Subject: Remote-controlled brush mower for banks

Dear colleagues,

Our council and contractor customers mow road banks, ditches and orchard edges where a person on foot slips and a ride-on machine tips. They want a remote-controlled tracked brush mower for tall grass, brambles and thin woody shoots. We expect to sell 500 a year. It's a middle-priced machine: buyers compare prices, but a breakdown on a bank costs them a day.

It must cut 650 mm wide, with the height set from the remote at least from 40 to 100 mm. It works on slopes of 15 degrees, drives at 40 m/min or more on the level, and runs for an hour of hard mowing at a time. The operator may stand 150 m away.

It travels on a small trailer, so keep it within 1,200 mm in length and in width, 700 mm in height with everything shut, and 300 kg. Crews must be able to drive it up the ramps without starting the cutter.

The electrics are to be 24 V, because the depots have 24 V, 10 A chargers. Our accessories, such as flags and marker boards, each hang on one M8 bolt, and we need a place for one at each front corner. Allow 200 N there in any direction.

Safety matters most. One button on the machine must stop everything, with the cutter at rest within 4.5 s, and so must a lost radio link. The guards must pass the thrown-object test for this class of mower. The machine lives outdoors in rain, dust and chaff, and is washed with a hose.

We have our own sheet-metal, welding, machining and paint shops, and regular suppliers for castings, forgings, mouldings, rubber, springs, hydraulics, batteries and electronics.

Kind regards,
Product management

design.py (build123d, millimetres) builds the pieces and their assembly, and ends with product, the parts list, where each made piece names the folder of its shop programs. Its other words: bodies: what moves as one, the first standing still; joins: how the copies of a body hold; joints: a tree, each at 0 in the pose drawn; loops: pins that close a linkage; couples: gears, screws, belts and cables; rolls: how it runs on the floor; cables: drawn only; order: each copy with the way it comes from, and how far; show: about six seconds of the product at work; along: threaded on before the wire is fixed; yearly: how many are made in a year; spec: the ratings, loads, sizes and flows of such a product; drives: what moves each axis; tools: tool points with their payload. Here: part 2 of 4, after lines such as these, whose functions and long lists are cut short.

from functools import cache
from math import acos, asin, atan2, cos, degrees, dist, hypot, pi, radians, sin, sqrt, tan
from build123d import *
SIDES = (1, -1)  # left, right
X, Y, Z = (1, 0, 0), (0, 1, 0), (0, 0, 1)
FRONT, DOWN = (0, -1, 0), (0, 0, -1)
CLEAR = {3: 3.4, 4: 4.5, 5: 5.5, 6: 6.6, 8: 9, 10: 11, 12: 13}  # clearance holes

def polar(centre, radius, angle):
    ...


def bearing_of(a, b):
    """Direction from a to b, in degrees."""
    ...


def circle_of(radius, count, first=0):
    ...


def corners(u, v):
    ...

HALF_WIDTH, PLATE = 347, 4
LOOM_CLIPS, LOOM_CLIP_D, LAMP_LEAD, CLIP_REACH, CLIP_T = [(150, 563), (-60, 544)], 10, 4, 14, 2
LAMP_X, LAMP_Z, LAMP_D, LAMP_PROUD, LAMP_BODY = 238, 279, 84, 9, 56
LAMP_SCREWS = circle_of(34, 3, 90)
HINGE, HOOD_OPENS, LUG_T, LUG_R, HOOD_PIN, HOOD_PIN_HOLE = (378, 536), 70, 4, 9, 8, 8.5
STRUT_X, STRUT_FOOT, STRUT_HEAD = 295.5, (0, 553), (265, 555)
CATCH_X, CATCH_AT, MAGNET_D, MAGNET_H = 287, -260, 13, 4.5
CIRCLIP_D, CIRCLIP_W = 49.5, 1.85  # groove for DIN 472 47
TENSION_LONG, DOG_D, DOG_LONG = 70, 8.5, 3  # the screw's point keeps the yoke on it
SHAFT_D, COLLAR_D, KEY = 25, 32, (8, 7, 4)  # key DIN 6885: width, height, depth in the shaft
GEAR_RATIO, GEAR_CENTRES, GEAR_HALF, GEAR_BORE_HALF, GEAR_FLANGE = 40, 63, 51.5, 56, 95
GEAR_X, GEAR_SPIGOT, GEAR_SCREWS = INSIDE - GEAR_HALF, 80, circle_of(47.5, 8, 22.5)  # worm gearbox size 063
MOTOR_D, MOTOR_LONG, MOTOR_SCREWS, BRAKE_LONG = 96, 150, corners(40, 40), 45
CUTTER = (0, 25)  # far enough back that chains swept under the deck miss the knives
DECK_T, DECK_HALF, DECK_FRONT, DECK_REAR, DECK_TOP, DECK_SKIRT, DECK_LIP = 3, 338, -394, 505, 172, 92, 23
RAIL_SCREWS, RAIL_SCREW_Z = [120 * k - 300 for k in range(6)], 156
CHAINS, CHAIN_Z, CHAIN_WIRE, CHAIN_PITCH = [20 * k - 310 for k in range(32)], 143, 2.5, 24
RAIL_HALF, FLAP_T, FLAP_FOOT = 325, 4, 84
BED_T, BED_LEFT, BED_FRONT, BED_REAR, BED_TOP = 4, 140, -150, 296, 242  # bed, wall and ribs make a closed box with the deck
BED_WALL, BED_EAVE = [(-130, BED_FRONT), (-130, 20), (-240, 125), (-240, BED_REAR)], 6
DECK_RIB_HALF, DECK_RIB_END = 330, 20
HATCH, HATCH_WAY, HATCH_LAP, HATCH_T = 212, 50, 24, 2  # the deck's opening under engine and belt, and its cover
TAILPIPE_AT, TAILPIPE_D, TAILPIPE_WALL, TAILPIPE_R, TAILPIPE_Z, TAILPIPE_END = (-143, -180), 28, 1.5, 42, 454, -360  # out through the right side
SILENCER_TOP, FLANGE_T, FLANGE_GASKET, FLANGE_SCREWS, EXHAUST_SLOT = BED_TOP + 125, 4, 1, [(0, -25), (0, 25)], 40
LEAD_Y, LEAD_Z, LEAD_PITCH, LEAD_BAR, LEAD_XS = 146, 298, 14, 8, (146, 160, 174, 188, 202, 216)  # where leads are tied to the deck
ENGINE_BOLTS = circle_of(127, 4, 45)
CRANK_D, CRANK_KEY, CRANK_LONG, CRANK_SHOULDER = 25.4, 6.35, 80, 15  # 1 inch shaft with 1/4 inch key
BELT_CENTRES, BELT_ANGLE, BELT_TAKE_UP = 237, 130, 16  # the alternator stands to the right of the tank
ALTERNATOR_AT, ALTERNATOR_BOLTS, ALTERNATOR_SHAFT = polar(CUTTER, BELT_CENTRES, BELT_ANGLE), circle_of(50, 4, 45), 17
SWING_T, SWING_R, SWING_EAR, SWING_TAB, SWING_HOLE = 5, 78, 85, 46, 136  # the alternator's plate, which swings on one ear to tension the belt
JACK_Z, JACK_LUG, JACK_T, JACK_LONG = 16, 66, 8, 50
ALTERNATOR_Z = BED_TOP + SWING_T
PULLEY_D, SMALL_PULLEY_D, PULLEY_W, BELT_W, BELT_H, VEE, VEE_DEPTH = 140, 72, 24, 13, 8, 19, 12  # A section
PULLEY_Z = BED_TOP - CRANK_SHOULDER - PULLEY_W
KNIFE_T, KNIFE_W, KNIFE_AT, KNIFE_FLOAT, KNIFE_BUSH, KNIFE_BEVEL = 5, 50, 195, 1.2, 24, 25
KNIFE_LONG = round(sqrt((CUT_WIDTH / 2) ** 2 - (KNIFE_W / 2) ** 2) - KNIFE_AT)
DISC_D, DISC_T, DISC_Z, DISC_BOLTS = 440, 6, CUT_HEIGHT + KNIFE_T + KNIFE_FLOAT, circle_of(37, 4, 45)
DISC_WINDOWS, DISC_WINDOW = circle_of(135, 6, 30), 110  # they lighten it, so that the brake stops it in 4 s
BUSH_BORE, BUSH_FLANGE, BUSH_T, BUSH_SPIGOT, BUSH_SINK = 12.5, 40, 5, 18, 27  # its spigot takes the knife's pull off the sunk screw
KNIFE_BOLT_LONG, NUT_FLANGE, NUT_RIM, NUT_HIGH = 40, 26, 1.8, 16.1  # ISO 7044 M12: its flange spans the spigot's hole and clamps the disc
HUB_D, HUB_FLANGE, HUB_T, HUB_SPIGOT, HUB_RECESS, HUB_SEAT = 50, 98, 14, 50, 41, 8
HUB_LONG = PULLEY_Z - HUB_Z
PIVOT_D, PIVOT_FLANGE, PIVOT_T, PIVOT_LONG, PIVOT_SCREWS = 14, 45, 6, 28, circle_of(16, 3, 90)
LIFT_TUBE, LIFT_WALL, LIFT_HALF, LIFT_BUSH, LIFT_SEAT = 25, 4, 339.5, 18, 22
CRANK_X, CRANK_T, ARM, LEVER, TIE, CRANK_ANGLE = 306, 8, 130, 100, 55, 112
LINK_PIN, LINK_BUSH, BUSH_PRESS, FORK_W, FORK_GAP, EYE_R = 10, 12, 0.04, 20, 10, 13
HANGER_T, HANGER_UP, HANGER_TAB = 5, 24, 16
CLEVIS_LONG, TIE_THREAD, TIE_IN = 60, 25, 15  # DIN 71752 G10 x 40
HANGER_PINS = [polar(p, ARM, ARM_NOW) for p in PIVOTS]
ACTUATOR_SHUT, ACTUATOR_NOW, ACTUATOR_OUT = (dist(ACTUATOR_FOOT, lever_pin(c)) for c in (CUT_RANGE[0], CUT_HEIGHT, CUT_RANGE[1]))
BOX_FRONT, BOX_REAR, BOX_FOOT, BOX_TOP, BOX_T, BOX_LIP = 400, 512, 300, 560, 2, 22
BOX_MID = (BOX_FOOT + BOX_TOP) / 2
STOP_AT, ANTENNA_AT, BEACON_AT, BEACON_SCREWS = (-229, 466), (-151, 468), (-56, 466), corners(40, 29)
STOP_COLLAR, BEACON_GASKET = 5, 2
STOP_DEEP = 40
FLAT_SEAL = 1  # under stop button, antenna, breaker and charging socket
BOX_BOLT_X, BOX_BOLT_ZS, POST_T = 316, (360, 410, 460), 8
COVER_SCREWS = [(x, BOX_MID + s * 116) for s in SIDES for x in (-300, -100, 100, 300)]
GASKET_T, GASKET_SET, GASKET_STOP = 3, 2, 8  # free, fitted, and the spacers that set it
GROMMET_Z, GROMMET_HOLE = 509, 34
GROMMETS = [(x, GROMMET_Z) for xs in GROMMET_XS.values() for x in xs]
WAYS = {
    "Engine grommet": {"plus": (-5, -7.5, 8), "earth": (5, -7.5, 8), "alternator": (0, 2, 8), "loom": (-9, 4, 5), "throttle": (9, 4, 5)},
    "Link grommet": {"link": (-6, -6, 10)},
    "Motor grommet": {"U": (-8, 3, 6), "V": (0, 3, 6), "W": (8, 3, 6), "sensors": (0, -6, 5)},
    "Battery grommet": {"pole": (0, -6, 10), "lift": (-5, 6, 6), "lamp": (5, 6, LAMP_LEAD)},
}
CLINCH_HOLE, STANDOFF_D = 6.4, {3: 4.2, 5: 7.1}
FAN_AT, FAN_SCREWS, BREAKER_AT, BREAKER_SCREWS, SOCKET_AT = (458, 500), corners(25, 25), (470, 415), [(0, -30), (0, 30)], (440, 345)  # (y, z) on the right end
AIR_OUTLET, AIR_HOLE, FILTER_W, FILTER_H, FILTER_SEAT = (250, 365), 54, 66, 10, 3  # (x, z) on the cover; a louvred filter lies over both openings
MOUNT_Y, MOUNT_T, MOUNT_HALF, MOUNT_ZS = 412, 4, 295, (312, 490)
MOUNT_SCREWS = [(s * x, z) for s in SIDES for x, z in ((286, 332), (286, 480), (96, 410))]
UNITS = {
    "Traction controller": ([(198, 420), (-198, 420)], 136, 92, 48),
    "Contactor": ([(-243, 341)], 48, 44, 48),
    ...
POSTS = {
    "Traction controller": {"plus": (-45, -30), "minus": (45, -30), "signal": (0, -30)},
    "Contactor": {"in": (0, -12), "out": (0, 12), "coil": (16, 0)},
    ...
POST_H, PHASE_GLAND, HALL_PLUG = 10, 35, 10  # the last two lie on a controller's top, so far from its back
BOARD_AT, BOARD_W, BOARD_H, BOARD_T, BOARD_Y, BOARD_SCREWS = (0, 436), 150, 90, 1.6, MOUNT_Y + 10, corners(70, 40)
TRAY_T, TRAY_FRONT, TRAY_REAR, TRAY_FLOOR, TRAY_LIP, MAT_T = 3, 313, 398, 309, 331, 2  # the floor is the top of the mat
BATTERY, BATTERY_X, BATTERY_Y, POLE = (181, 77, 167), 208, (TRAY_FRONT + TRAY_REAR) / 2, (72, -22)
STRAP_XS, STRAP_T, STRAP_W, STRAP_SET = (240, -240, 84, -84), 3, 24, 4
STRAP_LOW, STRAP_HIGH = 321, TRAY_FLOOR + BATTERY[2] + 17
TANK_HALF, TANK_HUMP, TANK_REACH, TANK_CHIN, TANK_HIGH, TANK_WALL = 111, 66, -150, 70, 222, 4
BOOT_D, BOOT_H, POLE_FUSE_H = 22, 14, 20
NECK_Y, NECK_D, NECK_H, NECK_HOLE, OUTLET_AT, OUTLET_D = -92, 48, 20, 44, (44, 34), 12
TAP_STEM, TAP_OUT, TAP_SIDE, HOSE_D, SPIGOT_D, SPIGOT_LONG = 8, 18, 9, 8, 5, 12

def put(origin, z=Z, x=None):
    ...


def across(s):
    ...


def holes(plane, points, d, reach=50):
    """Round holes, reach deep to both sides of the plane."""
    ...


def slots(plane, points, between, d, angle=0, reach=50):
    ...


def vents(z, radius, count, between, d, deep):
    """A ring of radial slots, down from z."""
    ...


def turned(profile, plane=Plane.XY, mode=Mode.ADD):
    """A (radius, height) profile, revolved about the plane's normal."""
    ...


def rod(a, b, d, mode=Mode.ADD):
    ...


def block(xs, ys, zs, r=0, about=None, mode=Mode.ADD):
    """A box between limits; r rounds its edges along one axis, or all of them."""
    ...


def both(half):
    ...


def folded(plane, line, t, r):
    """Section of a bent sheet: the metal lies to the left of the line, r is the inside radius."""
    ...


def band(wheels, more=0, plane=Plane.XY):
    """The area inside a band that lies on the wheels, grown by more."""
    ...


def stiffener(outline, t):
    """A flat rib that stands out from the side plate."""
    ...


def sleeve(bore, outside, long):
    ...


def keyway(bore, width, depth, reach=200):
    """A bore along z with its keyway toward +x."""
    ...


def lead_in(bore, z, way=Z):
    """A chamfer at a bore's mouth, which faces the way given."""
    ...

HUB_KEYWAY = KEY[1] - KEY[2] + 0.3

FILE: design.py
# ---- Deck and cutter ----
HANGER_XS = [s * CRANK_X + k * (FORK_GAP + HANGER_T) / 2 for s in SIDES for k in (-s, s)]
HATCH_IN = (HATCH + HATCH_LAP) / 2
HATCH_SCREWS = [(CUTTER[0] + u, CUTTER[1] + v) for u, v in ((-60, -HATCH_IN), (60, -HATCH_IN), (HATCH_IN, -55), (HATCH_IN, 55), (30, HATCH_IN), (-HATCH_IN, -10))]
HATCH_SCREWS += [polar(ALTERNATOR_AT, HATCH_WAY + HATCH_LAP / 2, BELT_ANGLE + a) for a in (-90, 0, 90)]
SWING_BOLTS = [polar(ALTERNATOR_AT, SWING_EAR, BELT_ANGLE + a) for a in (-90, 90)]  # pivot, slot


@cache
def make_deck():
    t, skirt, lip, inner = DECK_T, DECK_TOP - DECK_SKIRT, DECK_TOP - DECK_LIP, DECK_HALF - 2 * DECK_T - 1
    with BuildPart() as part:
        sides = folded(Plane.XZ.offset(-DECK_FRONT), [(DECK_HALF, skirt), (DECK_HALF, DECK_TOP), (-DECK_HALF, DECK_TOP), (-DECK_HALF, skirt)], t, t)
        extrude(sides, amount=DECK_REAR - DECK_FRONT, dir=Y)
        fillet(part.edges().filter_by(Axis.X).group_by(Axis.Z)[0], 28)
        for y in (DECK_FRONT, DECK_REAR):  # room for the lips, with a relief at each side
            block(both(inner + 1), (y - 2 * t - 2, y + 2 * t + 2), (lip, DECK_TOP), mode=Mode.SUBTRACT)
        lips = folded(Plane.YZ, [(DECK_REAR, lip), (DECK_REAR, DECK_TOP), (DECK_FRONT, DECK_TOP), (DECK_FRONT, lip)], t, t)
        extrude(lips, amount=inner - 2, both=True)
        top = Plane.XY.offset(DECK_TOP)
        with BuildSketch(top):  # the way to the engine's bolts, the pulleys and the belt
            with Locations(CUTTER):
                RectangleRounded(HATCH, HATCH, 16)
            add(band([(CUTTER, PULLEY_D / 2 + 10), (ALTERNATOR_AT, HATCH_WAY)]))
        extrude(amount=-t, mode=Mode.SUBTRACT)
        holes(top, HATCH_SCREWS, CLINCH_HOLE, 10)
        for x in HANGER_XS:
            for y, _ in HANGER_PINS:
                block((x - HANGER_T / 2 - 0.1, x + HANGER_T / 2 + 0.1), (y - HANGER_TAB / 2 - 0.1, y + HANGER_TAB / 2 + 0.1), (lip, DECK_TOP), mode=Mode.SUBTRACT)
        holes(Plane.XZ, [(x, RAIL_SCREW_Z) for x in RAIL_SCREWS], CLEAR[5], DECK_REAR)
    return part.part


@cache
def make_deck_hanger():
    with BuildPart() as part:
        with BuildSketch(Plane.YZ):
            Circle(EYE_R)
            Polygon((-22, -HANGER_UP), (22, -HANGER_UP), polar((0, 0), EYE_R, 20), polar((0, 0), EYE_R, 160), align=None)
            with Locations((0, -HANGER_UP)):
                Rectangle(HANGER_TAB, 2 * DECK_T)
            Circle(LINK_PIN / 2 + 0.25, mode=Mode.SUBTRACT)
        extrude(amount=HANGER_T / 2, both=True)
    return part.part


@cache
def make_chain_rail():
    with BuildPart() as part:
        block(both(RAIL_HALF), (0, DECK_T), (CHAIN_Z - 6, RAIL_SCREW_Z + 8), 2, Axis.Y)
        holes(Plane.XZ, [(x, RAIL_SCREW_Z) for x in RAIL_SCREWS], CLEAR[5])
        holes(Plane.XZ, [(x, CHAIN_Z) for x in CHAINS], 5.5)
    return part.part


@cache
def make_rear_flap():
    with BuildPart() as part:
        block(both(RAIL_HALF), (-FLAP_T, 0), (FLAP_FOOT, RAIL_SCREW_Z + 9))
        holes(Plane.XZ, [(x, RAIL_SCREW_Z) for x in RAIL_SCREWS], 6)
        slots(Plane.XZ, [(60 * k, FLAP_FOOT) for k in range(-4, 5)], 100, 4, 90)
    return part.part


@cache
def make_flap_strip():
    with BuildPart() as part:
        block(both(RAIL_HALF), (-DECK_T, 0), (RAIL_SCREW_Z - 9, RAIL_SCREW_Z + 9), 2, Axis.Y)
        holes(Plane.XZ, [(x, RAIL_SCREW_Z) for x in RAIL_SCREWS], CLEAR[5])
    return part.part


@cache
def make_engine_bed():
    """The top and the left side of the box."""
    edge, top = [(x - BED_EAVE, y) for x, y in BED_WALL], Plane.XY.offset(BED_TOP)
    with BuildPart() as part:
        line = [(BED_LEFT, DECK_TOP), (BED_LEFT, BED_TOP), (edge[-1][0], BED_TOP)]
        extrude(folded(Plane.XZ.offset(-BED_FRONT), line, BED_T, BED_T), amount=BED_REAR - BED_FRONT, dir=Y)
        with BuildSketch(top):
            Polygon(*edge[:3], (edge[2][0], BED_FRONT), align=None)
        extrude(amount=BED_T, both=True, mode=Mode.SUBTRACT)
        holes(top, [CUTTER], 70)
        holes(top, [(CUTTER[0] + u, CUTTER[1] + v) for u, v in ENGINE_BOLTS], CLEAR[10])
        holes(top, [ALTERNATOR_AT], SWING_HOLE)
        holes(top, SWING_BOLTS, CLEAR[8])
    return part.part


@cache
def make_bed_wall():
    """The right side of the box, which steps out round the belt."""
    with BuildPart() as part:
        extrude(folded(Plane.XY.offset(DECK_TOP), BED_WALL[::-1], DECK_T, DECK_T), amount=BED_TOP - BED_T - DECK_TOP, dir=Z)
    return part.part


@cache
def make_deck_rib():
    """An end of the box, which runs on to the deck's skirts."""
    half = [(DECK_RIB_HALF, DECK_TOP), (DECK_RIB_HALF, DECK_TOP + DECK_RIB_END), (BED_EAVE - BED_WALL[-1][0], BED_TOP)]
    return stiffener(half + [(-x, z) for x, z in half[::-1]], DECK_T)


@cache
def make_belt_cover():
    r = HATCH / 2 - 16
    rounds = [((CUTTER[0] + u, CUTTER[1] + v), 16 + HATCH_LAP) for u, v in ((-r, -r), (r, -r), (r, r))] + [(ALTERNATOR_AT, HATCH_WAY + HATCH_LAP)]
    with BuildPart() as part:
        extrude(band(rounds), amount=HATCH_T, dir=DOWN)
        holes(Plane.XY, [CUTTER], HUB_D + 6)
        holes(Plane.XY, HATCH_SCREWS, CLEAR[6])
    return part.part


@cache
def make_alternator_plate():
    """Its x points away from the engine; the jack screw pushes on the tab of the slotted ear."""
    ear = 13
    with BuildPart() as part:
        extrude(band([((0, 0), SWING_R), ((0, -SWING_EAR), ear)]), amount=SWING_T, dir=Z)
        line = [(-SWING_TAB, JACK_Z + ear), (-SWING_TAB, 0), (2 * BELT_TAKE_UP, 0)]
        extrude(folded(Plane.XZ.offset(-SWING_EAR), line, SWING_T, SWING_T), amount=ear, both=True)
        block(both(2 * BELT_TAKE_UP), (0, SWING_EAR), (0, SWING_T))
        block((-SWING_R, -2 * BELT_TAKE_UP), (SWING_EAR - ear - 6, SWING_EAR - ear), (0, SWING_T), mode=Mode.SUBTRACT)  # bend relief
        holes(Plane.XY, [(0, 0)], 32)
        holes(Plane.XY, [polar((0, 0), hypot(*p), bearing_of((0, 0), p) - BELT_ANGLE) for p in ALTERNATOR_BOLTS] + [(0, -SWING_EAR)], CLEAR[8])
        slots(Plane.XY, [(0, SWING_EAR)], 2 * BELT_TAKE_UP, 10)
    return part.part


@cache
def make_jack_lug():
    with BuildPart() as part:
        block((-JACK_T, 0), both(12), (0, JACK_Z + 12))
        chamfer(part.edges().filter_by(Axis.X).group_by(Axis.Z)[-1], 5)
        holes(Plane.YZ, [(0, JACK_Z)], 8)  # M8
    return part.part


TAILPIPE_RISE, TAILPIPE_OUT = TAILPIPE_Z - SILENCER_TOP - FLANGE_GASKET, TAILPIPE_AT[0] - TAILPIPE_END


@cache
def make_tailpipe():
    with BuildPart() as part:
        with BuildLine() as way:
            FilletPolyline((0, 0, 0), (0, 0, TAILPIPE_RISE), (-TAILPIPE_OUT, 0, TAILPIPE_RISE), radius=TAILPIPE_R)
        with BuildSketch():
            Circle(TAILPIPE_D / 2)
            Circle(TAILPIPE_D / 2 - TAILPIPE_WALL, mode=Mode.SUBTRACT)
        sweep(path=way.wire())
    return part.part


@cache
def exhaust_flange(t, bore, screw):
    with BuildPart() as part:
        for p in FLANGE_SCREWS:
            extrude(band([((0, 0), TAILPIPE_D / 2 + 6), (p, 9)]), amount=t, dir=Z)
        holes(Plane.XY, [(0, 0)], bore)
        holes(Plane.XY, FLANGE_SCREWS, screw)
    return part.part


def make_tailpipe_flange():
    return exhaust_flange(FLANGE_T, TAILPIPE_D + 0.4, CLEAR[6])


@cache
def make_lead_bracket():
    """It sits on the bed's edge; a tie goes round each bar between its windows."""
    inner, outer = BED_LEFT - 26, LEAD_XS[-1] + 16
    with BuildPart() as part:
        with BuildSketch(Plane.XZ):
            Polygon((BED_LEFT, BED_TOP - 40), (BED_LEFT + 8, BED_TOP - 40), (outer, LEAD_Z - 14), (outer, LEAD_Z + 10), (inner + 14, LEAD_Z + 10), (inner, BED_TOP + 8), (inner, BED_TOP), (BED_LEFT, BED_TOP), align=None)
            with Locations(*((x + LEAD_PITCH / 2, LEAD_Z) for x in (LEAD_XS[0] - LEAD_PITCH, *LEAD_XS))):
                Rectangle(LEAD_PITCH - LEAD_BAR, 8, mode=Mode.SUBTRACT)
        extrude(amount=BED_T / 2, both=True)
    return part.part


def vee(d):
    """A pulley's rim from its underside up."""
    r, mid, floor = d / 2, PULLEY_W / 2, BELT_W / 2 - VEE_DEPTH * tan(radians(VEE))
    return [(r, 0), (r, mid - BELT_W / 2), (r - VEE_DEPTH, mid - floor), (r - VEE_DEPTH, mid + floor), (r, mid + BELT_W / 2), (r, PULLEY_W)]


CRANK_KEYWAY, SMALL_KEY, SMALL_KEYWAY = CRANK_KEY / 2, 5, 2.3


@cache
def make_engine_pulley():
    with BuildPart() as part:
        turned([(0, 0), *vee(PULLEY_D), (0, PULLEY_W)])
        keyway(CRANK_D, CRANK_KEY, CRANK_KEYWAY)
        lead_in(CRANK_D, PULLEY_W)
    return part.part


@cache
def make_alternator_pulley():
    with BuildPart() as part:
        turned([(0, 0), *vee(SMALL_PULLEY_D), (0, PULLEY_W)])
        keyway(ALTERNATOR_SHAFT, SMALL_KEY, SMALL_KEYWAY)
        lead_in(ALTERNATOR_SHAFT, PULLEY_W)
    return part.part


def hub_outside():
    spigot, r = (HUB_SPIGOT - 0.03) / 2, HUB_D / 2
    return [(spigot - 1, -DISC_T), (spigot, 1 - DISC_T), (spigot, 0), (HUB_FLANGE / 2, 0), (HUB_FLANGE / 2, HUB_T), (r + 3, HUB_T), (r, HUB_T + 3), (r, HUB_LONG - 1), (r - 1, HUB_LONG)]


@cache
def make_cutter_hub():
    with BuildPart() as part:
        turned([(0, HUB_SEAT), (HUB_RECESS / 2, HUB_SEAT), (HUB_RECESS / 2, -DISC_T), *hub_outside(), (0, HUB_LONG)])
        keyway(CRANK_D, CRANK_KEY, CRANK_KEYWAY)
        lead_in(CRANK_D, HUB_LONG)
        holes(Plane.XY, DISC_BOLTS, 10, HUB_T)  # M10
    return part.part


KNIVES, DISC_CLAMPS, DISC_SINK = circle_of(KNIFE_AT, 2), circle_of(70, 2), BUSH_SPIGOT + 1.2


@cache
def make_cutter_disc():
    with BuildPart() as part:
        rod((0, 0, 0), (0, 0, DISC_T), DISC_D)
        holes(Plane.XY, [(0, 0)], HUB_SPIGOT)  # H7, so that the disc runs true
        holes(Plane.XY, DISC_BOLTS, CLEAR[10])
        holes(Plane.XY, KNIVES, BUSH_SPIGOT)  # H7
        for p in KNIVES:  # room for the radius at the spigot's root
            turned([(0, 0), (DISC_SINK / 2, 0), (0, DISC_SINK / 2)], Plane((*p, 0)), Mode.SUBTRACT)
        holes(Plane.XY, DISC_CLAMPS, CLEAR[6])  # tooling holes
        holes(Plane.XY, DISC_WINDOWS, DISC_WINDOW)
    return part.part


KNIFE_EDGE_FROM = 30


@cache
def make_knife():
    w = KNIFE_W / 2
    with BuildPart() as part:
        with BuildSketch():
            Circle(w)
            Rectangle(KNIFE_LONG, KNIFE_W, align=(Align.MIN, Align.CENTER))
            Circle(KNIFE_BUSH / 2 + 0.4, mode=Mode.SUBTRACT)
        extrude(amount=KNIFE_T)
        with BuildSketch(Plane.YZ.offset(KNIFE_EDGE_FROM)):  # the leading edge's bevel
            Polygon((-w, 0), (KNIFE_T / tan(radians(KNIFE_BEVEL)) - w, KNIFE_T), (-w, KNIFE_T), align=None)
        extrude(amount=KNIFE_LONG, mode=Mode.SUBTRACT)
    return part.part


BUSH_LONG, BUSH_SEAT = KNIFE_T + KNIFE_FLOAT, BUSH_SPIGOT - 0.04
BUSH_TOP = BUSH_LONG + DISC_T - 1


def bush_outside():
    """From the spigot's end down to the flange's rim."""
    spigot, journal, flange = BUSH_SEAT / 2, KNIFE_BUSH / 2, BUSH_FLANGE / 2
    return [(spigot - 0.5, BUSH_TOP), (spigot, BUSH_TOP - 0.5), (spigot, BUSH_LONG), (journal, BUSH_LONG), (journal, 0), (flange, 0), (flange, 3 - BUSH_T), (flange - 3, -BUSH_T)]


def bush_inside():
    return [(BUSH_SINK / 2, -BUSH_T), (BUSH_BORE / 2, (BUSH_SINK - BUSH_BORE) / 2 - BUSH_T), (BUSH_BORE / 2, BUSH_TOP)]


@cache
def make_knife_bush():
    with BuildPart() as part:
        turned(bush_outside() + bush_inside())
        fillet([part.edges().filter_by(GeomType.CIRCLE).filter_by_position(Axis.Z, z - 0.1, z + 0.1).sort_by(SortBy.RADIUS)[0] for z in (0, BUSH_LONG)], 0.5)
    return part.part


# ---- Control box, straps and tank ----
@cache
def make_box_body():
    low, high = BOX_FOOT + BOX_LIP, BOX_TOP - BOX_LIP
    line = [(BOX_REAR, high), (BOX_REAR, BOX_TOP), (BOX_FRONT, BOX_TOP), (BOX_FRONT, BOX_FOOT), (BOX_REAR, BOX_FOOT), (BOX_REAR, low)]
    top, wall = Plane.XY.offset(BOX_TOP), Plane.XZ.offset(-BOX_FRONT)
    with BuildPart() as part:
        extrude(folded(Plane.YZ, line, BOX_T, BOX_T), amount=HALF_WIDTH, both=True)
        holes(top, [STOP_AT], 22.5, 5)  # the standard cut-out for a 22 mm button
        holes(top, [ANTENNA_AT, BEACON_AT], CLEAR[12], 5)
        holes(top, [(BEACON_AT[0] + u, BEACON_AT[1] + v) for u, v in BEACON_SCREWS], CLEAR[4], 5)
        holes(wall, GROMMETS, GROMMET_HOLE, 5)
        holes(wall, [(s * BOX_BOLT_X, z) for s in SIDES for z in BOX_BOLT_ZS], 10, 5)
        holes(wall, [(x, STRAP_HIGH) for x in STRAP_XS], CLINCH_HOLE, 5)
        holes(wall, MOUNT_SCREWS, STANDOFF_D[5], 5)
        holes(Plane.XZ.offset(-BOX_REAR), COVER_SCREWS, CLINCH_HOLE, 5)
        holes(Plane.XY.offset(BOX_FOOT), [(0, BOX_REAR - 25)], 6, 5)  # drain
    return part.part


def box_end():
    """The right end's blank shape: its outer face at x = 0, the middle of the box at z = 0."""
    high, flange = BOX_TOP - BOX_MID - BOX_T, BOX_REAR - 2 * BOX_T
    with BuildPart() as part:
        block((0, BOX_T), (BOX_FRONT + BOX_T, flange), both(high))
        fillet(part.edges().filter_by(Axis.X).group_by(Axis.Y)[0], BOX_T)
        extrude(folded(Plane.XY, [(BOX_LIP, BOX_REAR), (0, BOX_REAR), (0, flange - 10)], BOX_T, BOX_T), amount=BOX_TOP - BOX_MID - BOX_LIP - 0.5, both=True)
    return part.part


@cache
def make_box_end():
    return box_end()


@cache
def make_service_end():
    face = Plane((0, 0, -BOX_MID), Y, X)
    with BuildPart() as part:
        add(box_end())
        holes(face, [FAN_AT], AIR_HOLE, 5)
        holes(face, [(FAN_AT[0] + u, FAN_AT[1] + v) for u, v in FAN_SCREWS], CLEAR[4], 5)
        holes(face, [(BREAKER_AT[0] + u, BREAKER_AT[1] + v) for u, v in BREAKER_SCREWS], CLEAR[5], 5)
        holes(face, [BREAKER_AT], 32, 5)
        holes(face, [SOCKET_AT], 22.5, 5)
    return part.part


@cache
def make_box_cover():
    with BuildPart() as part:
        block(both(HALF_WIDTH - 3), (0, BOX_T), (BOX_FOOT + 3, BOX_TOP - 3), 6, Axis.Y)
        holes(Plane.XZ, COVER_SCREWS, CLEAR[6])
        holes(Plane.XZ, [AIR_OUTLET], AIR_HOLE)
        holes(Plane.XZ, [(AIR_OUTLET[0] + u, AIR_OUTLET[1] + v) for u, v in FAN_SCREWS], CLEAR[4])
    return part.part


@cache
def make_box_gasket():
    with BuildPart() as part:
        block(both(HALF_WIDTH - 4), (0, GASKET_T), (BOX_FOOT + 4, BOX_TOP - 4), 5, Axis.Y)
        block(both(HALF_WIDTH - BOX_LIP), (0, GASKET_T), (BOX_FOOT + BOX_LIP, BOX_TOP - BOX_LIP), 5, Axis.Y, Mode.SUBTRACT)
        holes(Plane.XZ, COVER_SCREWS, GASKET_STOP)
    return part.part


def unit_ears(name):
    """Screw places of a unit on the mounting plate, about its middle."""
    _, w, h, _ = UNITS[name]
    return corners(w / 2 + 6, h / 2 - 10) if h > 60 else [(w / 2 + 6, 0), (-w / 2 - 6, 0)]


UNIT_SCREWS = [(x + u, z + v) for name in UNITS for x, z in UNITS[name][0] for u, v in unit_ears(name)]
BOARD_POSTS = [(BOARD_AT[0] + u, BOARD_AT[1] + v) for u, v in BOARD_SCREWS]


@cache
def make_mounting_plate():
    with BuildPart() as part:
        block(both(MOUNT_HALF), (0, MOUNT_T), MOUNT_ZS, 5, Axis.Y)
        holes(Plane.XZ, MOUNT_SCREWS, CLEAR[5])
        holes(Plane.XZ, UNIT_SCREWS, 4)  # M4
        holes(Plane.XZ, BOARD_POSTS, STANDOFF_D[3])
    return part.part


@cache
def make_control_board():
    with BuildPart() as part:
        with BuildSketch():
            Rectangle(BOARD_W, BOARD_H)
        extrude(amount=BOARD_T)
        holes(Plane.XY, BOARD_SCREWS, 3.2)
    return part.part


@cache
def make_strap():
    top = TRAY_FLOOR + BATTERY[2]
    with BuildPart() as part:
        line = [(TRAY_FRONT, STRAP_LOW - 11), (TRAY_FRONT, top), (BOX_FRONT, top), (BOX_FRONT, STRAP_HIGH + 11)]
        extrude(folded(Plane.YZ, line, STRAP_T, STRAP_T), amount=STRAP_W / 2, both=True)
        for y, z in ((TRAY_FRONT, STRAP_LOW), (BOX_FRONT, STRAP_HIGH)):  # the strap is pressed down before it is tightened
            slots(Plane.XZ.offset(-y), [(0, z)], STRAP_SET, CLEAR[5], 90, 5)
    return part.part


def tank_form(wall=0):
    """The tank's outside, or its room: two shoulders for the straps, and a hump between them."""
    half = BATTERY[1] / 2 - wall
    with BuildPart() as part:
        block(both(TANK_HALF - wall), both(half), (wall, BATTERY[2] - wall))
        block(both(TANK_HUMP - wall), (TANK_REACH + wall, half), (TANK_CHIN + wall, TANK_HIGH - wall))
        fillet([edge for edge in part.edges() if not edge.is_interior and edge.center().Y < half - 1], 12 - wall)
        fillet([edge for edge in part.edges() if edge.is_interior], 3 + wall)
        fillet(part.faces().sort_by(Axis.Y)[-1].edges(), 10 - wall)
    return part.part


@cache
def make_fuel_tank():
    with BuildPart() as part:
        add(tank_form())
        add(tank_form(TANK_WALL), mode=Mode.SUBTRACT)
        holes(Plane.XY.offset(TANK_HIGH), [(0, NECK_Y)], NECK_HOLE, 10)
        holes(Plane.XZ.offset(BATTERY[1] / 2), [OUTLET_AT], OUTLET_D, 10)
    return part.part


# ---- Bought units: their outsides, and inside only what turns or slides, without teeth or windings, simplified ----
def along_y(y=0, z=0, x=0):
    """A plane whose normal points to the rear."""
    return Plane((x, y, z), X, Y)


@cache
def make_gearbox_case():
    up = GEAR_CENTRES
    with BuildPart() as part:
        block(both(42), both(72), (-72, 45), 16, Axis.X)
        block(both(36), both(72), (30, up + 34), 10, Axis.Y)
        with Locations(*((x, 0, up + 34) for x in range(-24, 25, 12))):  # cooling fins
            Box(3, 128, 10)
        rod((-GEAR_HALF, 0, 0), (GEAR_HALF, 0, 0), 112)
        rod((-GEAR_HALF - 7, 0, 0), (GEAR_HALF + 7, 0, 0), GEAR_SPIGOT - 0.04)
        rod((0, -GEAR_FLANGE, up), (0, 0, up), 64)
        block(both(50), (-GEAR_FLANGE, 10 - GEAR_FLANGE), (up - 50, up + 50), 8, Axis.Y)
        # oil bath and the journals' bores
        rod((-30.1, 0, 0), (30.1, 0, 0), 78, Mode.SUBTRACT)
        rod((-24, 0, 0), (24, 0, 0), 126, Mode.SUBTRACT)
        holes(Plane.YZ, [(0, 0)], 45.06, 70)
        rod((0, -45.1, up), (0, 45.1, up), 48, Mode.SUBTRACT)
        rod((0, -GEAR_FLANGE, up), (0, 64, up), 30.06, Mode.SUBTRACT)
        rod((0, -GEAR_FLANGE, up), (0, 4 - GEAR_FLANGE, up), 70, Mode.SUBTRACT)
        for s in SIDES:
            holes(Plane.YZ.offset(s * (GEAR_HALF + 7)), [(0, 0)], 68, 7)
            holes(Plane.YZ.offset(s * GEAR_HALF), GEAR_SCREWS, 8, 18)
        holes(along_y(-GEAR_FLANGE, up), MOTOR_SCREWS, 6, 10)
    return part.part


@cache
def make_gearbox_wheel():
    half = [(22.5, GEAR_BORE_HALF), (22.5, 30), (32, 30), (32, 14), (49.5, 14)]
    with BuildPart() as part:
        turned([(0, GEAR_BORE_HALF), *half, *((r, -z) for r, z in half[::-1]), (0, -GEAR_BORE_HALF)])
        keyway(SHAFT_D, KEY[0], HUB_KEYWAY)
    return part.part


@cache
def make_gearbox_worm():
    start = 6 - GEAR_FLANGE
    with BuildPart() as part:
        turned([(0, start), (15, start), (15, -45), (20, -45), (20, -39), (13, -39), (13, 39), (20, 39), (20, 45), (15, 45), (15, 62), (0, 62)], along_y())
        rod((0, start, 0), (0, start + 38, 0), 19, Mode.SUBTRACT)
        block(both(3), (start, start + 38), (0, 12.3), mode=Mode.SUBTRACT)
    return part.part


MOTOR_PLUG = (8, 59)  # its end from the motor's face, and its height over the axis


@cache
def make_motor_housing():
    with BuildPart() as part:
        block(both(50), (-10, 0), both(50), 8, Axis.Y)
        rod((0, 3, 0), (0, 0, 0), 69.96)
        rod((0, -MOTOR_LONG, 0), (0, 0, 0), MOTOR_D)
        block(both(24), (-90, -30), (40, 66), 5, Axis.Z)  # terminal box
        block(both(21), (-30, -MOTOR_PLUG[0]), (MOTOR_PLUG[1] - 7, MOTOR_PLUG[1] + 7), 3, Axis.Y)  # the plug of its leads
        rod((0, 16 - MOTOR_LONG, 0), (0, -16, 0), MOTOR_D - 8, Mode.SUBTRACT)
        holes(Plane.XZ, [(0, 0)], 20.06, MOTOR_LONG)
        holes(Plane.XZ, MOTOR_SCREWS, CLEAR[6], 10)
    return part.part


@cache
def make_motor_stator():
    r = MOTOR_D / 2 - 4
    with BuildPart() as part:
        turned([(27, -30), (r, -30), (r, 30 - MOTOR_LONG), (27, 30 - MOTOR_LONG)], along_y())
        for y in (-30, 40 - MOTOR_LONG - 20):  # end windings
            turned([(29, y), (r - 4, y), (r - 4, y + 10), (29, y + 10)], along_y())
    return part.part


@cache
def make_motor_rotor():
    back = 16.1 - MOTOR_LONG
    with BuildPart() as part:
        turned([(0, 40), (9.5, 40), (9.5, 4), (10, 4), (10, -16.1), (14, -16.1), (14, -30), (26, -30), (26, back + 14), (14, back + 14), (14, back), (10, back),
                (10, -MOTOR_LONG - 4), (32, -MOTOR_LONG - 4), (32, -MOTOR_LONG - 10), (0, -MOTOR_LONG - 10)], along_y())
        block(both(3), (10, 38), (0, 12))
    return part.part


@cache
def make_motor_brake():
    with BuildPart() as part:
        turned([(36, 0), (44, 0), (44, 5 - BRAKE_LONG), (39, -BRAKE_LONG), (0, -BRAKE_LONG), (0, -10.3), (36, -10.3)], along_y(-MOTOR_LONG))
    return part.part


def fork_end(way):
    """A slotted eye on the origin; its shank points along y."""
    block(both(FORK_W / 2), sorted((-11 * way, 32 * way)), both(11), 5, Axis.X)
    block(both(FORK_GAP / 2 - 0.5), sorted((-11 * way, 24 * way)), both(11), mode=Mode.SUBTRACT)
    holes(Plane.YZ, [(0, 0)], LINK_PIN + 0.1, FORK_W)


RAM_LONG, RAM_NUT = 160, 15


@cache
def make_actuator_case():
    with BuildPart() as part:
        fork_end(-1)
        block((-64, 21), (-62, -28), both(21), 12, Axis.Y)  # gear housing
        rod((0, -60, 0), (0, -190, 0), 38)
        rod((-43, -60, 0), (-43, -165, 0), 40)  # motor
        rod((0, RAM_LONG - ACTUATOR_SHUT, 0), (0, RAM_LONG - RAM_NUT - ACTUATOR_OUT, 0), 30.2, Mode.SUBTRACT)
        rod((0, -100, 0), (0, -190, 0), 22.1, Mode.SUBTRACT)
        rod((0, -50, 0), (0, -170, 0), 12)  # lead screw
    return part.part


@cache
def make_actuator_rod():
    with BuildPart() as part:
        fork_end(1)
        turned([(0, 30), (11, 30), (11, RAM_LONG - RAM_NUT), (15, RAM_LONG - RAM_NUT), (15, RAM_LONG), (6.1, RAM_LONG), (6.1, 45), (0, 45)], along_y())
    return part.part

@cache
def make_clevis():
    with BuildPart() as part:
        block(both(FORK_W / 2), (-12, 46), both(10), 4, Axis.X)
        rod((0, 44, 0), (0, CLEVIS_LONG, 0), 18)
        block(both(FORK_GAP / 2), (-12, 40), both(10), mode=Mode.SUBTRACT)
        holes(Plane.YZ, [(0, 0)], LINK_PIN + 0.1, FORK_W)
        rod((0, 40, 0), (0, CLEVIS_LONG, 0), 10, Mode.SUBTRACT)
    return part.part


def strut_head(angle):
    """The strut's pin on the hood, with the hood so far open."""
    return polar(HINGE, dist(HINGE, STRUT_HEAD), bearing_of(HINGE, STRUT_HEAD) - angle)


STRUT_SHUT, STRUT_OUT, STRUT_ROD = dist(STRUT_FOOT, STRUT_HEAD), dist(STRUT_FOOT, strut_head(HOOD_OPENS)), 215


def strut_eye(way):
    rod((-2.5, 0, 0), (2.5, 0, 0), 15)
    block(both(2.5), sorted((0, 24 * way)), both(4))
    holes(Plane.YZ, [(0, 0)], HOOD_PIN + 0.1, 5)


@cache
def make_strut_tube():
    end = STRUT_OUT - STRUT_ROD + 8
    with BuildPart() as part:
        strut_eye(1)
        rod((0, 22, 0), (0, end + 18, 0), 12)
        rod((0, STRUT_SHUT - STRUT_ROD - 8, 0), (0, end, 0), 10.1, Mode.SUBTRACT)
        rod((0, end - 1, 0), (0, end + 18, 0), 5.06, Mode.SUBTRACT)
    return part.part


@cache
def make_strut_rod():
    with BuildPart() as part:
        strut_eye(-1)
        turned([(0, -22), (2.5, -22), (2.5, 8 - STRUT_ROD), (5, 8 - STRUT_ROD), (5, -STRUT_ROD), (0, -STRUT_ROD)], along_y())
    return part.part


# The engine stands on its mounting face, with the cylinder forward.
EARTH_STUD = (-45, 145, 116)  # for the alternator's return


@cache
def make_engine():
    with BuildPart() as part:
        block(both(106), both(106), (0, 26), 18, Axis.Z)  # sump and feet
        block(both(108), (-112, 135), (20, 165), 45, Axis.Z)  # crankcase
        block(both(48), (-235, -100), (58, 150))  # barrel and head
        with Locations(*((0, y, 104) for y in range(-226, -115, 10))):  # fins
            Box(132, 4, 120)
        block(both(46), (-266, -230), (66, 146), 12)  # rocker cover
        rod((48, -205, 105), (95, -205, 105), 36)  # inlet
        rod((-48, -205, 95), (-100, -205, 95), 30)  # exhaust port
        rod((-100, 70, 60), (-152, 85, 190), 22)  # oil filler
        rod((-149, 84, 183), (-157, 86.5, 203), 32)
        block((100, 122), (-12, 12), (120, 150), 3, Axis.X)  # socket for the loom
        rod((EARTH_STUD[0], 130, EARTH_STUD[2]), (EARTH_STUD[0], EARTH_STUD[1] + 6, EARTH_STUD[2]), 14)
        rod((0, 0, 0), (0, 0, -6), 60)
        rod((0, 0, 30), (0, 0, 145), 170, Mode.SUBTRACT)
        rod((0, -70, 104), (0, -190, 104), 84, Mode.SUBTRACT)
        rod((0, 0, -10), (0, 0, 170), 35.06, Mode.SUBTRACT)
        holes(Plane.XY, ENGINE_BOLTS, 10, 24)
    return part.part


CRANK_KEY_Z, CRANK_KEY_LONG = -48, 56
STARTER_STUDS = (146, 130), (160, 100)  # plus, earth
CARBURETTOR = (104, -180, 82)  # the root of its fuel spigot


@cache
def make_crankshaft():
    r = (CRANK_D - 0.03) / 2
    with BuildPart() as part:
        turned([(0, -CRANK_LONG), (r - 1, -CRANK_LONG), (r, 1 - CRANK_LONG), (r, -CRANK_SHOULDER), (17.5, -CRANK_SHOULDER), (17.5, 30.1), (26, 30.1), (26, 70), (62, 70), (62, 88), (17.5, 88),
                (17.5, 120), (62, 120), (62, 138), (26, 138), (26, 144.9), (17.5, 144.9), (17.5, 172), (92, 172), (92, 202), (0, 202)])  # shaft, webs and flywheel
        with Locations(*(Rot(Z=a) * Pos(70, 0, 214) for a in range(0, 360, 30))):  # fan
            Box(40, 3, 26)
        rod((0, 0, -CRANK_LONG), (0, 0, 32 - CRANK_LONG), 11.11, Mode.SUBTRACT)  # 7/16-20 UNF
        with BuildSketch(Plane.YZ.offset(CRANK_D / 2 - CRANK_KEY + CRANK_KEYWAY - 0.2)):
            with Locations((0, CRANK_KEY_Z)):
                SlotOverall(CRANK_KEY_LONG, CRANK_KEY, rotation=90)
        extrude(amount=10, mode=Mode.SUBTRACT)
    return part.part


@cache
def make_engine_shroud():
    plan = [((0, 0), 146), ((0, -150), 74)]
    with BuildPart() as part:
        loft([band(plan, 0, Plane.XY.offset(165)), band(plan, 0, Plane.XY.offset(205)), band([((0, 0), 122), ((0, -110), 56)], 0, Plane.XY.offset(244))], ruled=True)
        turned([(0, 240), (102, 240), (98, 264), (82, 274), (0, 274)])
        turned([(0, 165), (100, 165), (100, 232), (92, 240), (90, 262), (78, 270), (0, 270)], mode=Mode.SUBTRACT)
        block((90, 146), both(27), (165, 202), mode=Mode.SUBTRACT)  # room for the brake
        vents(274, 56, 24, 36, 5, 5)  # intake screen
    return part.part


@cache
def make_flywheel_brake():
    with BuildPart() as part:
        block((86, 140), both(25), (165, 200), 3, Axis.X)
        holes(Plane.XY.offset(165), [(0, 0)], 185)
        rod((115, 0, 150), (115, 0, 165), 6)  # its lead from the engine's socket
    return part.part


@cache
def make_air_filter():
    with BuildPart() as part:
        block((112, 186), (-250, -128), (84, 200), 16)
        block((95, 114), (-230, -180), (72, 132), 5)  # carburettor
        rod(CARBURETTOR, (CARBURETTOR[0], CARBURETTOR[1] + SPIGOT_LONG, CARBURETTOR[2]), SPIGOT_D)
    return part.part


@cache
def make_throttle_servo():
    with BuildPart() as part:
        block((88, 110), (-226, -184), (132, 162), 2, Axis.Z)
    return part.part


@cache
def make_silencer():
    port = Plane((TAILPIPE_AT[0] - CUTTER[0], TAILPIPE_AT[1] - CUTTER[1], SILENCER_TOP - BED_TOP))
    with BuildPart() as part:
        block((-186, -100), (-255, -118), (22, port.origin.Z - 3), 20)
        add(port.location * Pos(0, 0, -12) * exhaust_flange(12, TAILPIPE_D, 6))
        holes(port, [(0, 0)], TAILPIPE_D - 2 * TAILPIPE_WALL, 40)  # the spark arrester lies in this outlet
        holes(port, FLANGE_SCREWS, 6, 14)
    return part.part


@cache
def make_starter_motor():
    with BuildPart() as part:
        rod((146, 55, 42), (146, 55, 150), 64)
        block((108, 146), (35, 75), (110, 150))
        for x, z in STARTER_STUDS:
            rod((x, 75, z), (x, 95, z), 14)
    return part.part


@cache
def make_alternator():
    with BuildPart() as part:
        turned([(0, 0), (62, 0), (67, 6), (67, 88), (56, 104), (0, 104)])
        block(both(28), both(22), (100, 118), 5, Axis.Z)  # rectifier and regulator, with the terminals under their cover
        rod((0, 0, 20), (0, 0, 86), 92, Mode.SUBTRACT)
        rod((0, 0, 0), (0, 0, 98), 25.06, Mode.SUBTRACT)
        holes(Plane.XY.offset(60), circle_of(68, 24, 7.5), 9, 44)  # it is enclosed, and cooled by its ribs
        holes(Plane.XY, ALTERNATOR_BOLTS, 8, 16)
    return part.part


PULLEY_SEAT = PULLEY_Z - ALTERNATOR_Z


@cache
def make_alternator_rotor():
    r, shoulder, seat = ALTERNATOR_SHAFT / 2 - 0.01, PULLEY_SEAT + PULLEY_W, PULLEY_SEAT
    with BuildPart() as part:
        turned([(0, seat - 12), (7, seat - 12), (7, seat + 1), (r, seat + 1), (r, shoulder), (12.5, shoulder), (12.5, 20.1), (18, 20.1), (18, 28), (45, 28), (45, 78), (18, 78), (18, 85.9), (12.5, 85.9), (12.5, 96), (0, 96)])
        block((0, r + 2), both(SMALL_KEY / 2), (seat + 3, shoulder - 2))
    return part.part


@cache
def make_v_belt():
    wheels = [(CUTTER, PULLEY_D / 2), (ALTERNATOR_AT, SMALL_PULLEY_D / 2)]
    narrow = BELT_W / 2 - BELT_H * tan(radians(VEE))
    with BuildPart() as part:
        extrude(band(wheels), amount=BELT_W / 2, both=True)
        loft([band(wheels, more, Plane.XY.offset(z)) for more, z in ((0, -BELT_W / 2), (-BELT_H, -narrow), (-BELT_H, narrow), (0, BELT_W / 2))], ruled=True, mode=Mode.SUBTRACT)
    return part.part


@cache
def make_chain():
    """A ring through the rail and three links; the origin is the ring's middle."""
    wire, ring = CHAIN_WIRE / 2, 7.5
    with BuildPart() as link:
        with BuildSketch(Plane.XZ) as path:
            SlotOverall(CHAIN_PITCH + CHAIN_WIRE, 13, rotation=90)
        with BuildSketch(Plane((6.5, 0, 0))) as section:
            Circle(wire)
        sweep(section.sketch, path.sketch.wire())
    with BuildPart() as part:
        add(Rot(Y=90) * Solid.make_torus(ring, wire))
        for k in range(3):
            add(Pos(0, 0, wire + 0.3 - ring - CHAIN_PITCH / 2 - k * (CHAIN_PITCH + 0.3) - 0.6) * Rot(Z=90 * k) * link.part)
    return part.part


@cache
def make_headlamp():
    r = LAMP_D / 2
    with BuildPart() as part:
        turned([(0, -42), (LAMP_BODY / 2 - 4, -42), (LAMP_BODY / 2, -36), (LAMP_BODY / 2, 0), (r, 0), (r, LAMP_PROUD - 3), (r - 3, LAMP_PROUD), (24, LAMP_PROUD), (24, 7), (25, 7), (25, -20), (0, -20)])
        holes(Plane.XY, LAMP_SCREWS, CLEAR[4])
        holes(Plane.XY.offset(LAMP_PROUD), LAMP_SCREWS, 8.2, 2.5)
    return part.part


@cache
def make_lamp_reflector():
    with BuildPart() as part:
        facets = [(r - step, (r * r - 36) * 21 / 540 - 16) for r in range(24, 6, -3) for step in (0, 1)]  # rings on a parabola
        turned([(10, -20), (25, -20), (25, 5), *facets, (5.5, -16), (5.5, -18), (10, -18)])
    return part.part


@cache
def make_lamp_led():
    with BuildPart() as part:
        turned([(0, -20), (10, -20), (10, -18), (5.5, -18), (5.5, -7), (4, -4), (0, -3)])  # the reflector clamps its board
    return part.part


@cache
def make_lamp_lens():
    with BuildPart() as part:
        rod((0, 0, 5), (0, 0, 7), 50)
    return part.part


@cache
def make_beacon_gasket():
    with BuildPart() as part:
        block(both(48), both(37), (-BEACON_GASKET, 0), 5, Axis.Z)
        holes(Plane.XY, [(0, 0)], CLEAR[12])
        holes(Plane.XY, BEACON_SCREWS, CLEAR[4])
    return part.part


@cache
def make_beacon_base():
    with BuildPart() as part:
        block(both(48), both(37), (0, 6), 5, Axis.Z)
        turned([(0, 0), (36, 0), (36, 9), (0, 9)])
        holes(Plane.XY, BEACON_SCREWS, CLEAR[4])
    return part.part


@cache
def make_beacon_leds():
    with BuildPart() as part:
        turned([(0, 9), (33, 9), *((r, z + dz) for z in (18, 28, 38) for r, dz in ((33, 0), (29, 2), (29, 5), (33, 7))), (30, 49), (0, 49)])
    return part.part


@cache
def make_beacon_lens():
    with BuildPart() as part:
        turned([(34, 9), (41, 9), (41, 54), (38, 61), (30, 65), (0, 65), (0, 62), (29, 62), (35, 58), (37, 52), (37, 12), (34, 12)])
        holes(Plane.XY.offset(40), circle_of(42, 24), 4, 26)  # flutes
        vents(65, 20, 24, 14, 1.6, 0.8)  # ribs on its top
    return part.part


@cache
def make_stop_shroud():
    with BuildPart() as part:
        turned([(11.25, 0), (33, 0), (36, 6), (36, 36), (33.5, 36), (33.5, 7), (31, 3), (11.25, 3)])
        block(both(40), (12, 40), (8, 40), mode=Mode.SUBTRACT)  # open toward the operator
    return part.part


@cache
def make_stop_collar():
    with BuildPart() as part:
        turned([(11.25, FLAT_SEAL - STOP_COLLAR), (33, FLAT_SEAL - STOP_COLLAR), (33, -1), (32, 0), (11.25, 0)])
    return part.part


@cache
def make_stop_button():
    with BuildPart() as part:
        turned([(0, -STOP_DEEP), (10, -STOP_DEEP), (10, -18), (11, -18), (11, 3), (15, 3), (15, 14), (10, 14), (10, 22), (20, 22), (20, 29), (15, 33), (0, 34)])
    return part.part


@cache
def make_antenna():
    with BuildPart() as part:
        turned([(0, -12), (6, -12), (6, FLAT_SEAL), (23, FLAT_SEAL), (23, 18), (22, 21), (19, 22), (0, 22)])
    return part.part


@cache
def make_charging_socket():
    with BuildPart() as part:
        turned([(0, -24), (11, -24), (11, FLAT_SEAL), (15, FLAT_SEAL), (15, 4), (13, 5), (13, 10), (0, 10)])
    return part.part


@cache
def make_breaker():
    with BuildPart() as part:
        block(both(22), both(38), (-36, -FLAT_SEAL), 4, Axis.Z)
        rod((0, 0, -FLAT_SEAL), (0, 0, 5), 30)
        block(both(4), both(13), (4, 16), 2, Axis.Z)
        for v in (-22, 22):
            rod((0, v, -36), (0, v, -48), 12)
        holes(Plane.XY, BREAKER_SCREWS, 5, 12)
    return part.part


@cache
def make_breaker_gasket():
    with BuildPart() as part:
        block(both(22), both(38), (-FLAT_SEAL, 0), 4, Axis.Z)
        holes(Plane.XY, [(0, 0)], 30)
        holes(Plane.XY, BREAKER_SCREWS, 5)
    return part.part


@cache
def make_fan():
    with BuildPart() as part:
        block(both(30), both(30), (0, 20), 4, Axis.Z)
        holes(Plane.XY, [(0, 0)], 57)
        rod((0, 0, 1), (0, 0, 20), 26)
        for a in range(0, 360, 72):
            with Locations(Rot(Z=a) * Pos(19, 0, 9) * Rot(X=45)):
                Box(16, 16, 1.2)
        block(both(29), both(2), (18, 20))
        holes(Plane.XY, FAN_SCREWS, CLEAR[4])
    return part.part


@cache
def make_box_filter():
    with BuildPart() as part:
        block(both(FILTER_W / 2), both(FILTER_W / 2), (0, FILTER_H), 4, Axis.Z)
        with BuildSketch(Plane.YZ):
            with Locations(*((6 * k - 21, FILTER_H) for k in range(8))):
                Polygon((-3, 0), (1, 0), (6, -6), (2, -6), align=None)
        extrude(amount=19, both=True, mode=Mode.SUBTRACT)
        holes(Plane.XY, FAN_SCREWS, CLEAR[4])
        holes(Plane.XY.offset(FILTER_H), FAN_SCREWS, 8.2, FILTER_H - FILTER_SEAT)
    return part.part


@cache
def make_unit(name):
    """An electrical unit on its flange, with its terminals."""
    _, w, h, deep = UNITS[name]
    with BuildPart() as part:
        block(both(w / 2 + 12), both(h / 2), (0, 3), 3, Axis.Z)
        block(both(w / 2), both(h / 2), (0, deep), 4, Axis.Z)
        if name == "Traction controller":
            for v in range(-10, 40, 8):  # cooling fins
                block(both(w), (v, v + 4), (deep - 10, deep), mode=Mode.SUBTRACT)
            block(both(14), (h / 2, h / 2 + 3), (PHASE_GLAND - 6, PHASE_GLAND + 6), 3, Axis.Y)
            rod((0, h / 2, HALL_PLUG), (0, h / 2 + 3, HALL_PLUG), 10)
        for x, z in POSTS[name].values():
            rod((-x, z, deep), (-x, z, deep + POST_H), 11)
        holes(Plane.XY, unit_ears(name), CLEAR[4], 3)
    return part.part


@cache
def make_battery():
    w, d, h = BATTERY
    with BuildPart() as part:
        block(both(w / 2), both(d / 2), (0, h), 3)
        for s in SIDES:
            rod((s * POLE[0], POLE[1], h - 1), (s * POLE[0], POLE[1], h + POST_H), 14)  # poles
    return part.part


@cache
def make_pole_boot(high):
    """An insulating cap, open toward its lead."""
    with BuildPart() as part:
        turned([(7, 0), (BOOT_D / 2, 0), (BOOT_D / 2, high - 2), (BOOT_D / 2 - 2, high), (0, high), (0, POST_H), (7, POST_H)])
        block(both(5.5), (0, BOOT_D), (0, BOOT_H - 1), mode=Mode.SUBTRACT)
    return part.part


@cache
def make_filler_neck():
    r, spigot = NECK_D / 2, NECK_HOLE / 2
    with BuildPart() as part:
        turned([(r - 5, -TANK_WALL), (spigot, -TANK_WALL), (spigot, 0), (r + 6, 0), (r + 6, 3), (r, 3), (r, NECK_H), (r - 5, NECK_H)])
    return part.part


@cache
def make_fuel_cap():
    r = NECK_D / 2
    with BuildPart() as part:
        turned([(r, -16), (r + 6, -16), (r + 6, 3), (r + 3, 6), (0, 6), (0, 0), (r, 0)])
        holes(Plane.XY, circle_of(r + 8, 10), 9)  # grip
    return part.part


@cache
def make_fuel_outlet():
    """A rubber bush; between the tap's stem and the tank its wall is squeezed by a fifth."""
    bore, r = TAP_STEM / 2, OUTLET_D / 2 + 0.5
    with BuildPart() as part:
        turned([(bore, -TANK_WALL - 4), (r - 0.5, -TANK_WALL - 4), (r + 1, -TANK_WALL), (r, -TANK_WALL), (r, 0), (r + 3, 0), (r + 3, 3), (bore, 3)])
    return part.part


@cache
def make_fuel_tap():
    with BuildPart() as part:
        rod((0, 0, -TANK_WALL - 16), (0, 0, 3), TAP_STEM)  # stem and filter
        block(both(TAP_SIDE), both(7), (3, TAP_OUT + 7), 3, Axis.Z)
        rod((0, 7, TAP_OUT - 3), (0, 12, TAP_OUT - 3), 10)
        block(both(11), (12, 20), (TAP_OUT - 5, TAP_OUT - 1), 1.5, Axis.Y)  # handle, open
        rod((0, 0, TAP_OUT), (TAP_SIDE + SPIGOT_LONG, 0, TAP_OUT), SPIGOT_D)
        rod((0, 0, -TANK_WALL - 16), (0, 0, TAP_OUT + 2), 4, Mode.SUBTRACT)
        rod((0, 0, TAP_OUT), (TAP_SIDE + SPIGOT_LONG, 0, TAP_OUT), 3.5, Mode.SUBTRACT)
    return part.part


@cache
def make_grommet(name):
    seat = GROMMET_HOLE / 2
    with BuildPart() as part:
        turned([(0, -3), (seat + 1.5, -3), (seat + 1.5, 0), (seat, 0), (seat, BOX_T), (seat + 1.5, BOX_T), (seat + 1.5, BOX_T + 3), (0, BOX_T + 3)])
        for x, z, d in WAYS[name].values():
            holes(Plane.XY, [(-x, z)], d)
    return part.part


@cache
def make_cable_clip(d, screw):
    eye = (CLIP_REACH, d / 2 + CLIP_T)
    with BuildPart() as part:
        block(both(6), (-6, CLIP_REACH), (0, CLIP_T))
        rod((-6, *eye), (6, *eye), d + 2 * CLIP_T)
        holes(Plane.YZ, [eye], d, 6)
        holes(Plane.XY, [(0, 0)], CLEAR[screw], CLIP_T)
    return part.part


@cache
def make_cable_tie(d):
    """Drawn tight round a lead and the bar in front of it."""
    with BuildPart() as part:
        with BuildSketch():
            for more, mode in ((1.2, Mode.ADD), (0, Mode.SUBTRACT)):
                w, r = LEAD_BAR / 2 + more, d / 2 + more
                Polygon((-w, -BED_T - more), (w, -BED_T - more), (w, 0), (r, d / 2 + 0.1), (-r, d / 2 + 0.1), (-w, 0), align=None, mode=mode)
                with Locations((0, d / 2)):
                    Circle(r, mode=mode)
        extrude(amount=2.4, both=True)
        block(both(3), (-BED_T - 6, -BED_T - 1), both(3.8))
    return part.part


@cache
def make_magnet():
    with BuildPart() as part:
        turned([(0, -7), (1.5, -7), (1.5, 0), (MAGNET_D / 2, 0), (MAGNET_D / 2, MAGNET_H), (0, MAGNET_H)])
    return part.part


# ---- Standard parts: threads are plain, and a ball bearing is its two rings, simplified ----
FLATS = {4: 7, 5: 8, 6: 10, 8: 13, 10: 16, 11.11: 16, 12: 18, 14: 21, 16: 24, 22: 27}


def hexagon(d, high):
    """A chamfered hexagon on z = 0."""
    r, corner = FLATS[d] / 2, FLATS[d] / sqrt(3) + 0.01
    with BuildSketch() as sketch:
        RegularPolygon(r, 6, major_radius=False)
    extrude(sketch.sketch, amount=high)
    edge = 0.8 * (corner - r)
    turned([(0, 0), (r - 0.01, 0), (corner, edge), (corner, high - edge), (r - 0.01, high), (0, high)], mode=Mode.INTERSECT)


def shank(d, long):
    tip = min(0.6, 0.12 * d)
    turned([(0, 0), (d / 2, 0), (d / 2, tip - long), (d / 2 - tip, -long), (0, -long)])


def socket(flats, top, deep):
    with BuildSketch(Plane.XY.offset(top)) as sketch:
        RegularPolygon(flats / 2, 6, major_radius=False)
    extrude(sketch.sketch, amount=-deep, mode=Mode.SUBTRACT)


@cache
def make_bolt(d, long):  # ISO 4017
    with BuildPart() as part:
        hexagon(d, {8: 5.3, 10: 6.4, 11.11: 7, 12: 7.5}[d])
        shank(d, long)
    return part.part


@cache
def make_tension_screw():  # ISO 4017 with the short dog point of ISO 4753
    with BuildPart() as part:
        add(make_bolt(12, TENSION_LONG - DOG_LONG))
        shank(DOG_D, TENSION_LONG)
    return part.part


@cache
def make_cap_screw(d, long):  # ISO 4762
    r, flats = {3: (2.75, 2.5), 4: (3.5, 3), 5: (4.25, 4), 6: (5, 5), 8: (6.5, 6)}[d]
    with BuildPart() as part:
        turned([(0, 0), (r, 0), (r, 0.9 * d), (0.9 * r, d), (0, d)])
        shank(d, long)
        socket(flats, d, 0.55 * d)
    return part.part


@cache
def make_button_screw(d, long):  # ISO 7380
    r, high = 0.95 * d, 0.55 * d
    with BuildPart() as part:
        turned([(0, 0), (r, 0), (r, 0.15 * high), (0.9 * r, 0.4 * high), (0.68 * r, 0.78 * high), (0.4 * r, high), (0, high)])
        shank(d, long)
        socket({3: 2, 4: 2.5, 5: 3}[d], high, 0.6 * high)
    return part.part


@cache
def make_sunk_screw(d, long):  # ISO 10642
    r = 1.12 * d
    with BuildPart() as part:
        turned([(0, 0), (r, 0), (d / 2, d / 2 - r), (d / 2, 0.1 * d - long), (0.4 * d, -long), (0, -long)])
        socket({12: 8}[d], 0, 0.36 * d)
    return part.part


@cache
def make_nut(d, high, insert=0):
    """A plain or thin nut, or with a nylon insert so high."""
    r = FLATS[d] / 2
    with BuildPart() as part:
        hexagon(d, high)
        if insert:
            turned([(0, high), (0.94 * r, high), (0.8 * r, high + insert), (0, high + insert)])
        holes(Plane.XY, [(0, 0)], d)
    return part.part


@cache
def make_knife_nut():  # ISO 7044 M12
    r, hexed = NUT_FLANGE / 2, FLATS[12] / 2 - 1
    with BuildPart() as part:
        hexagon(12, NUT_HIGH)
        turned([(0, 0), (r, 0), (r, NUT_RIM), (hexed, NUT_RIM + (r - hexed) * tan(radians(20))), (0, NUT_RIM)])
        holes(Plane.XY, [(0, 0)], 12)
    return part.part


@cache
def make_dome_nut():  # DIN 1587 M5
    with BuildPart() as part:
        hexagon(5, 4)
        rod((0, 0, 4), (0, 0, 6.2), 7.6)
        with Locations((0, 0, 6.2)):
            Sphere(3.8, 0, 90, align=None)
        holes(Plane.XY, [(0, 0)], 5, 6)
    return part.part


@cache
def make_ring(bore, outside, long):
    """A washer, bush, seal, standoff or bearing ring on z = 0."""
    return sleeve(bore, outside, long)


@cache
def make_flanged_bush():
    with BuildPart() as part:
        turned([(PIVOT_D / 2, -20), (LIFT_BUSH / 2 + BUSH_PRESS / 2, -20), (LIFT_BUSH / 2 + BUSH_PRESS / 2, 0), (11, 0), (11, 2), (PIVOT_D / 2, 2)])
    return part.part


@cache
def make_stud(d, long):
    """A press-in stud; its head is flush with the sheet's far face at z = 0."""
    with BuildPart() as part:
        turned([(0, 0), (d / 2, 0), (d / 2, long - 0.6), (d / 2 - 0.6, long), (0, long)])
    return part.part


@cache
def make_clinch_nut():
    with BuildPart() as part:
        turned([(2.5, -0.9), (CLINCH_HOLE / 2, -0.9), (CLINCH_HOLE / 2, 0), (4.35, 0), (4.35, 2), (2.5, 2)])
    return part.part


E_CLIPS = {LINK_PIN: (8, 16, 1), HOOD_PIN: (6, 12, 0.7)}  # groove, outside, thickness
PIN_PLAY = 0.6


@cache
def make_clevis_pin(d, grip):
    groove, _, t = E_CLIPS[d]
    r, z = d / 2 - 0.02, -grip - PIN_PLAY
    with BuildPart() as part:
        turned([(0, 2), (r + 2, 2), (r + 2, 0), (r, 0), (r, z), (groove / 2, z), (groove / 2, z - t - 0.05), (r, z - t - 0.05), (r, z - t - 1.4), (r - 0.6, z - t - 2), (0, z - t - 2)])
    return part.part


@cache
def make_e_clip(d):
    groove, outside, t = E_CLIPS[d]
    with BuildPart() as part:
        add(sleeve(groove, outside, t))
        block((0, outside), both(0.42 * groove), (0, t), mode=Mode.SUBTRACT)
    return part.part


@cache
def make_circlip():
    with BuildPart() as part:
        add(sleeve(42.5, CIRCLIP_D, 1.75))
        block((0, CIRCLIP_D), both(5), (0, 2), mode=Mode.SUBTRACT)
    return part.part


@cache
def make_key(w, h, long):
    """Round-ended, lying along z on x = 0."""
    with BuildPart() as part:
        with BuildSketch(Plane.YZ):
            SlotOverall(long, w, rotation=90)
        extrude(amount=h)
    return part.part


# ---- Where each copy stands; lists of both sides hold the left ones first ----
def at_sides(x, points, way=1):
    """At (y, z) points on each side, facing outward, or inward if way is -1."""
    return [put((s * x, *p), across(s * way), Y) for s in SIDES for p in points]


def swung(x, point, angle=0):
    """At a (y, z) point, turned about x."""
    return Pos(x, *point) * Rot(X=angle)


def shifted(origin, points):
    return [(origin[0] + u, origin[1] + v) for u, v in points]
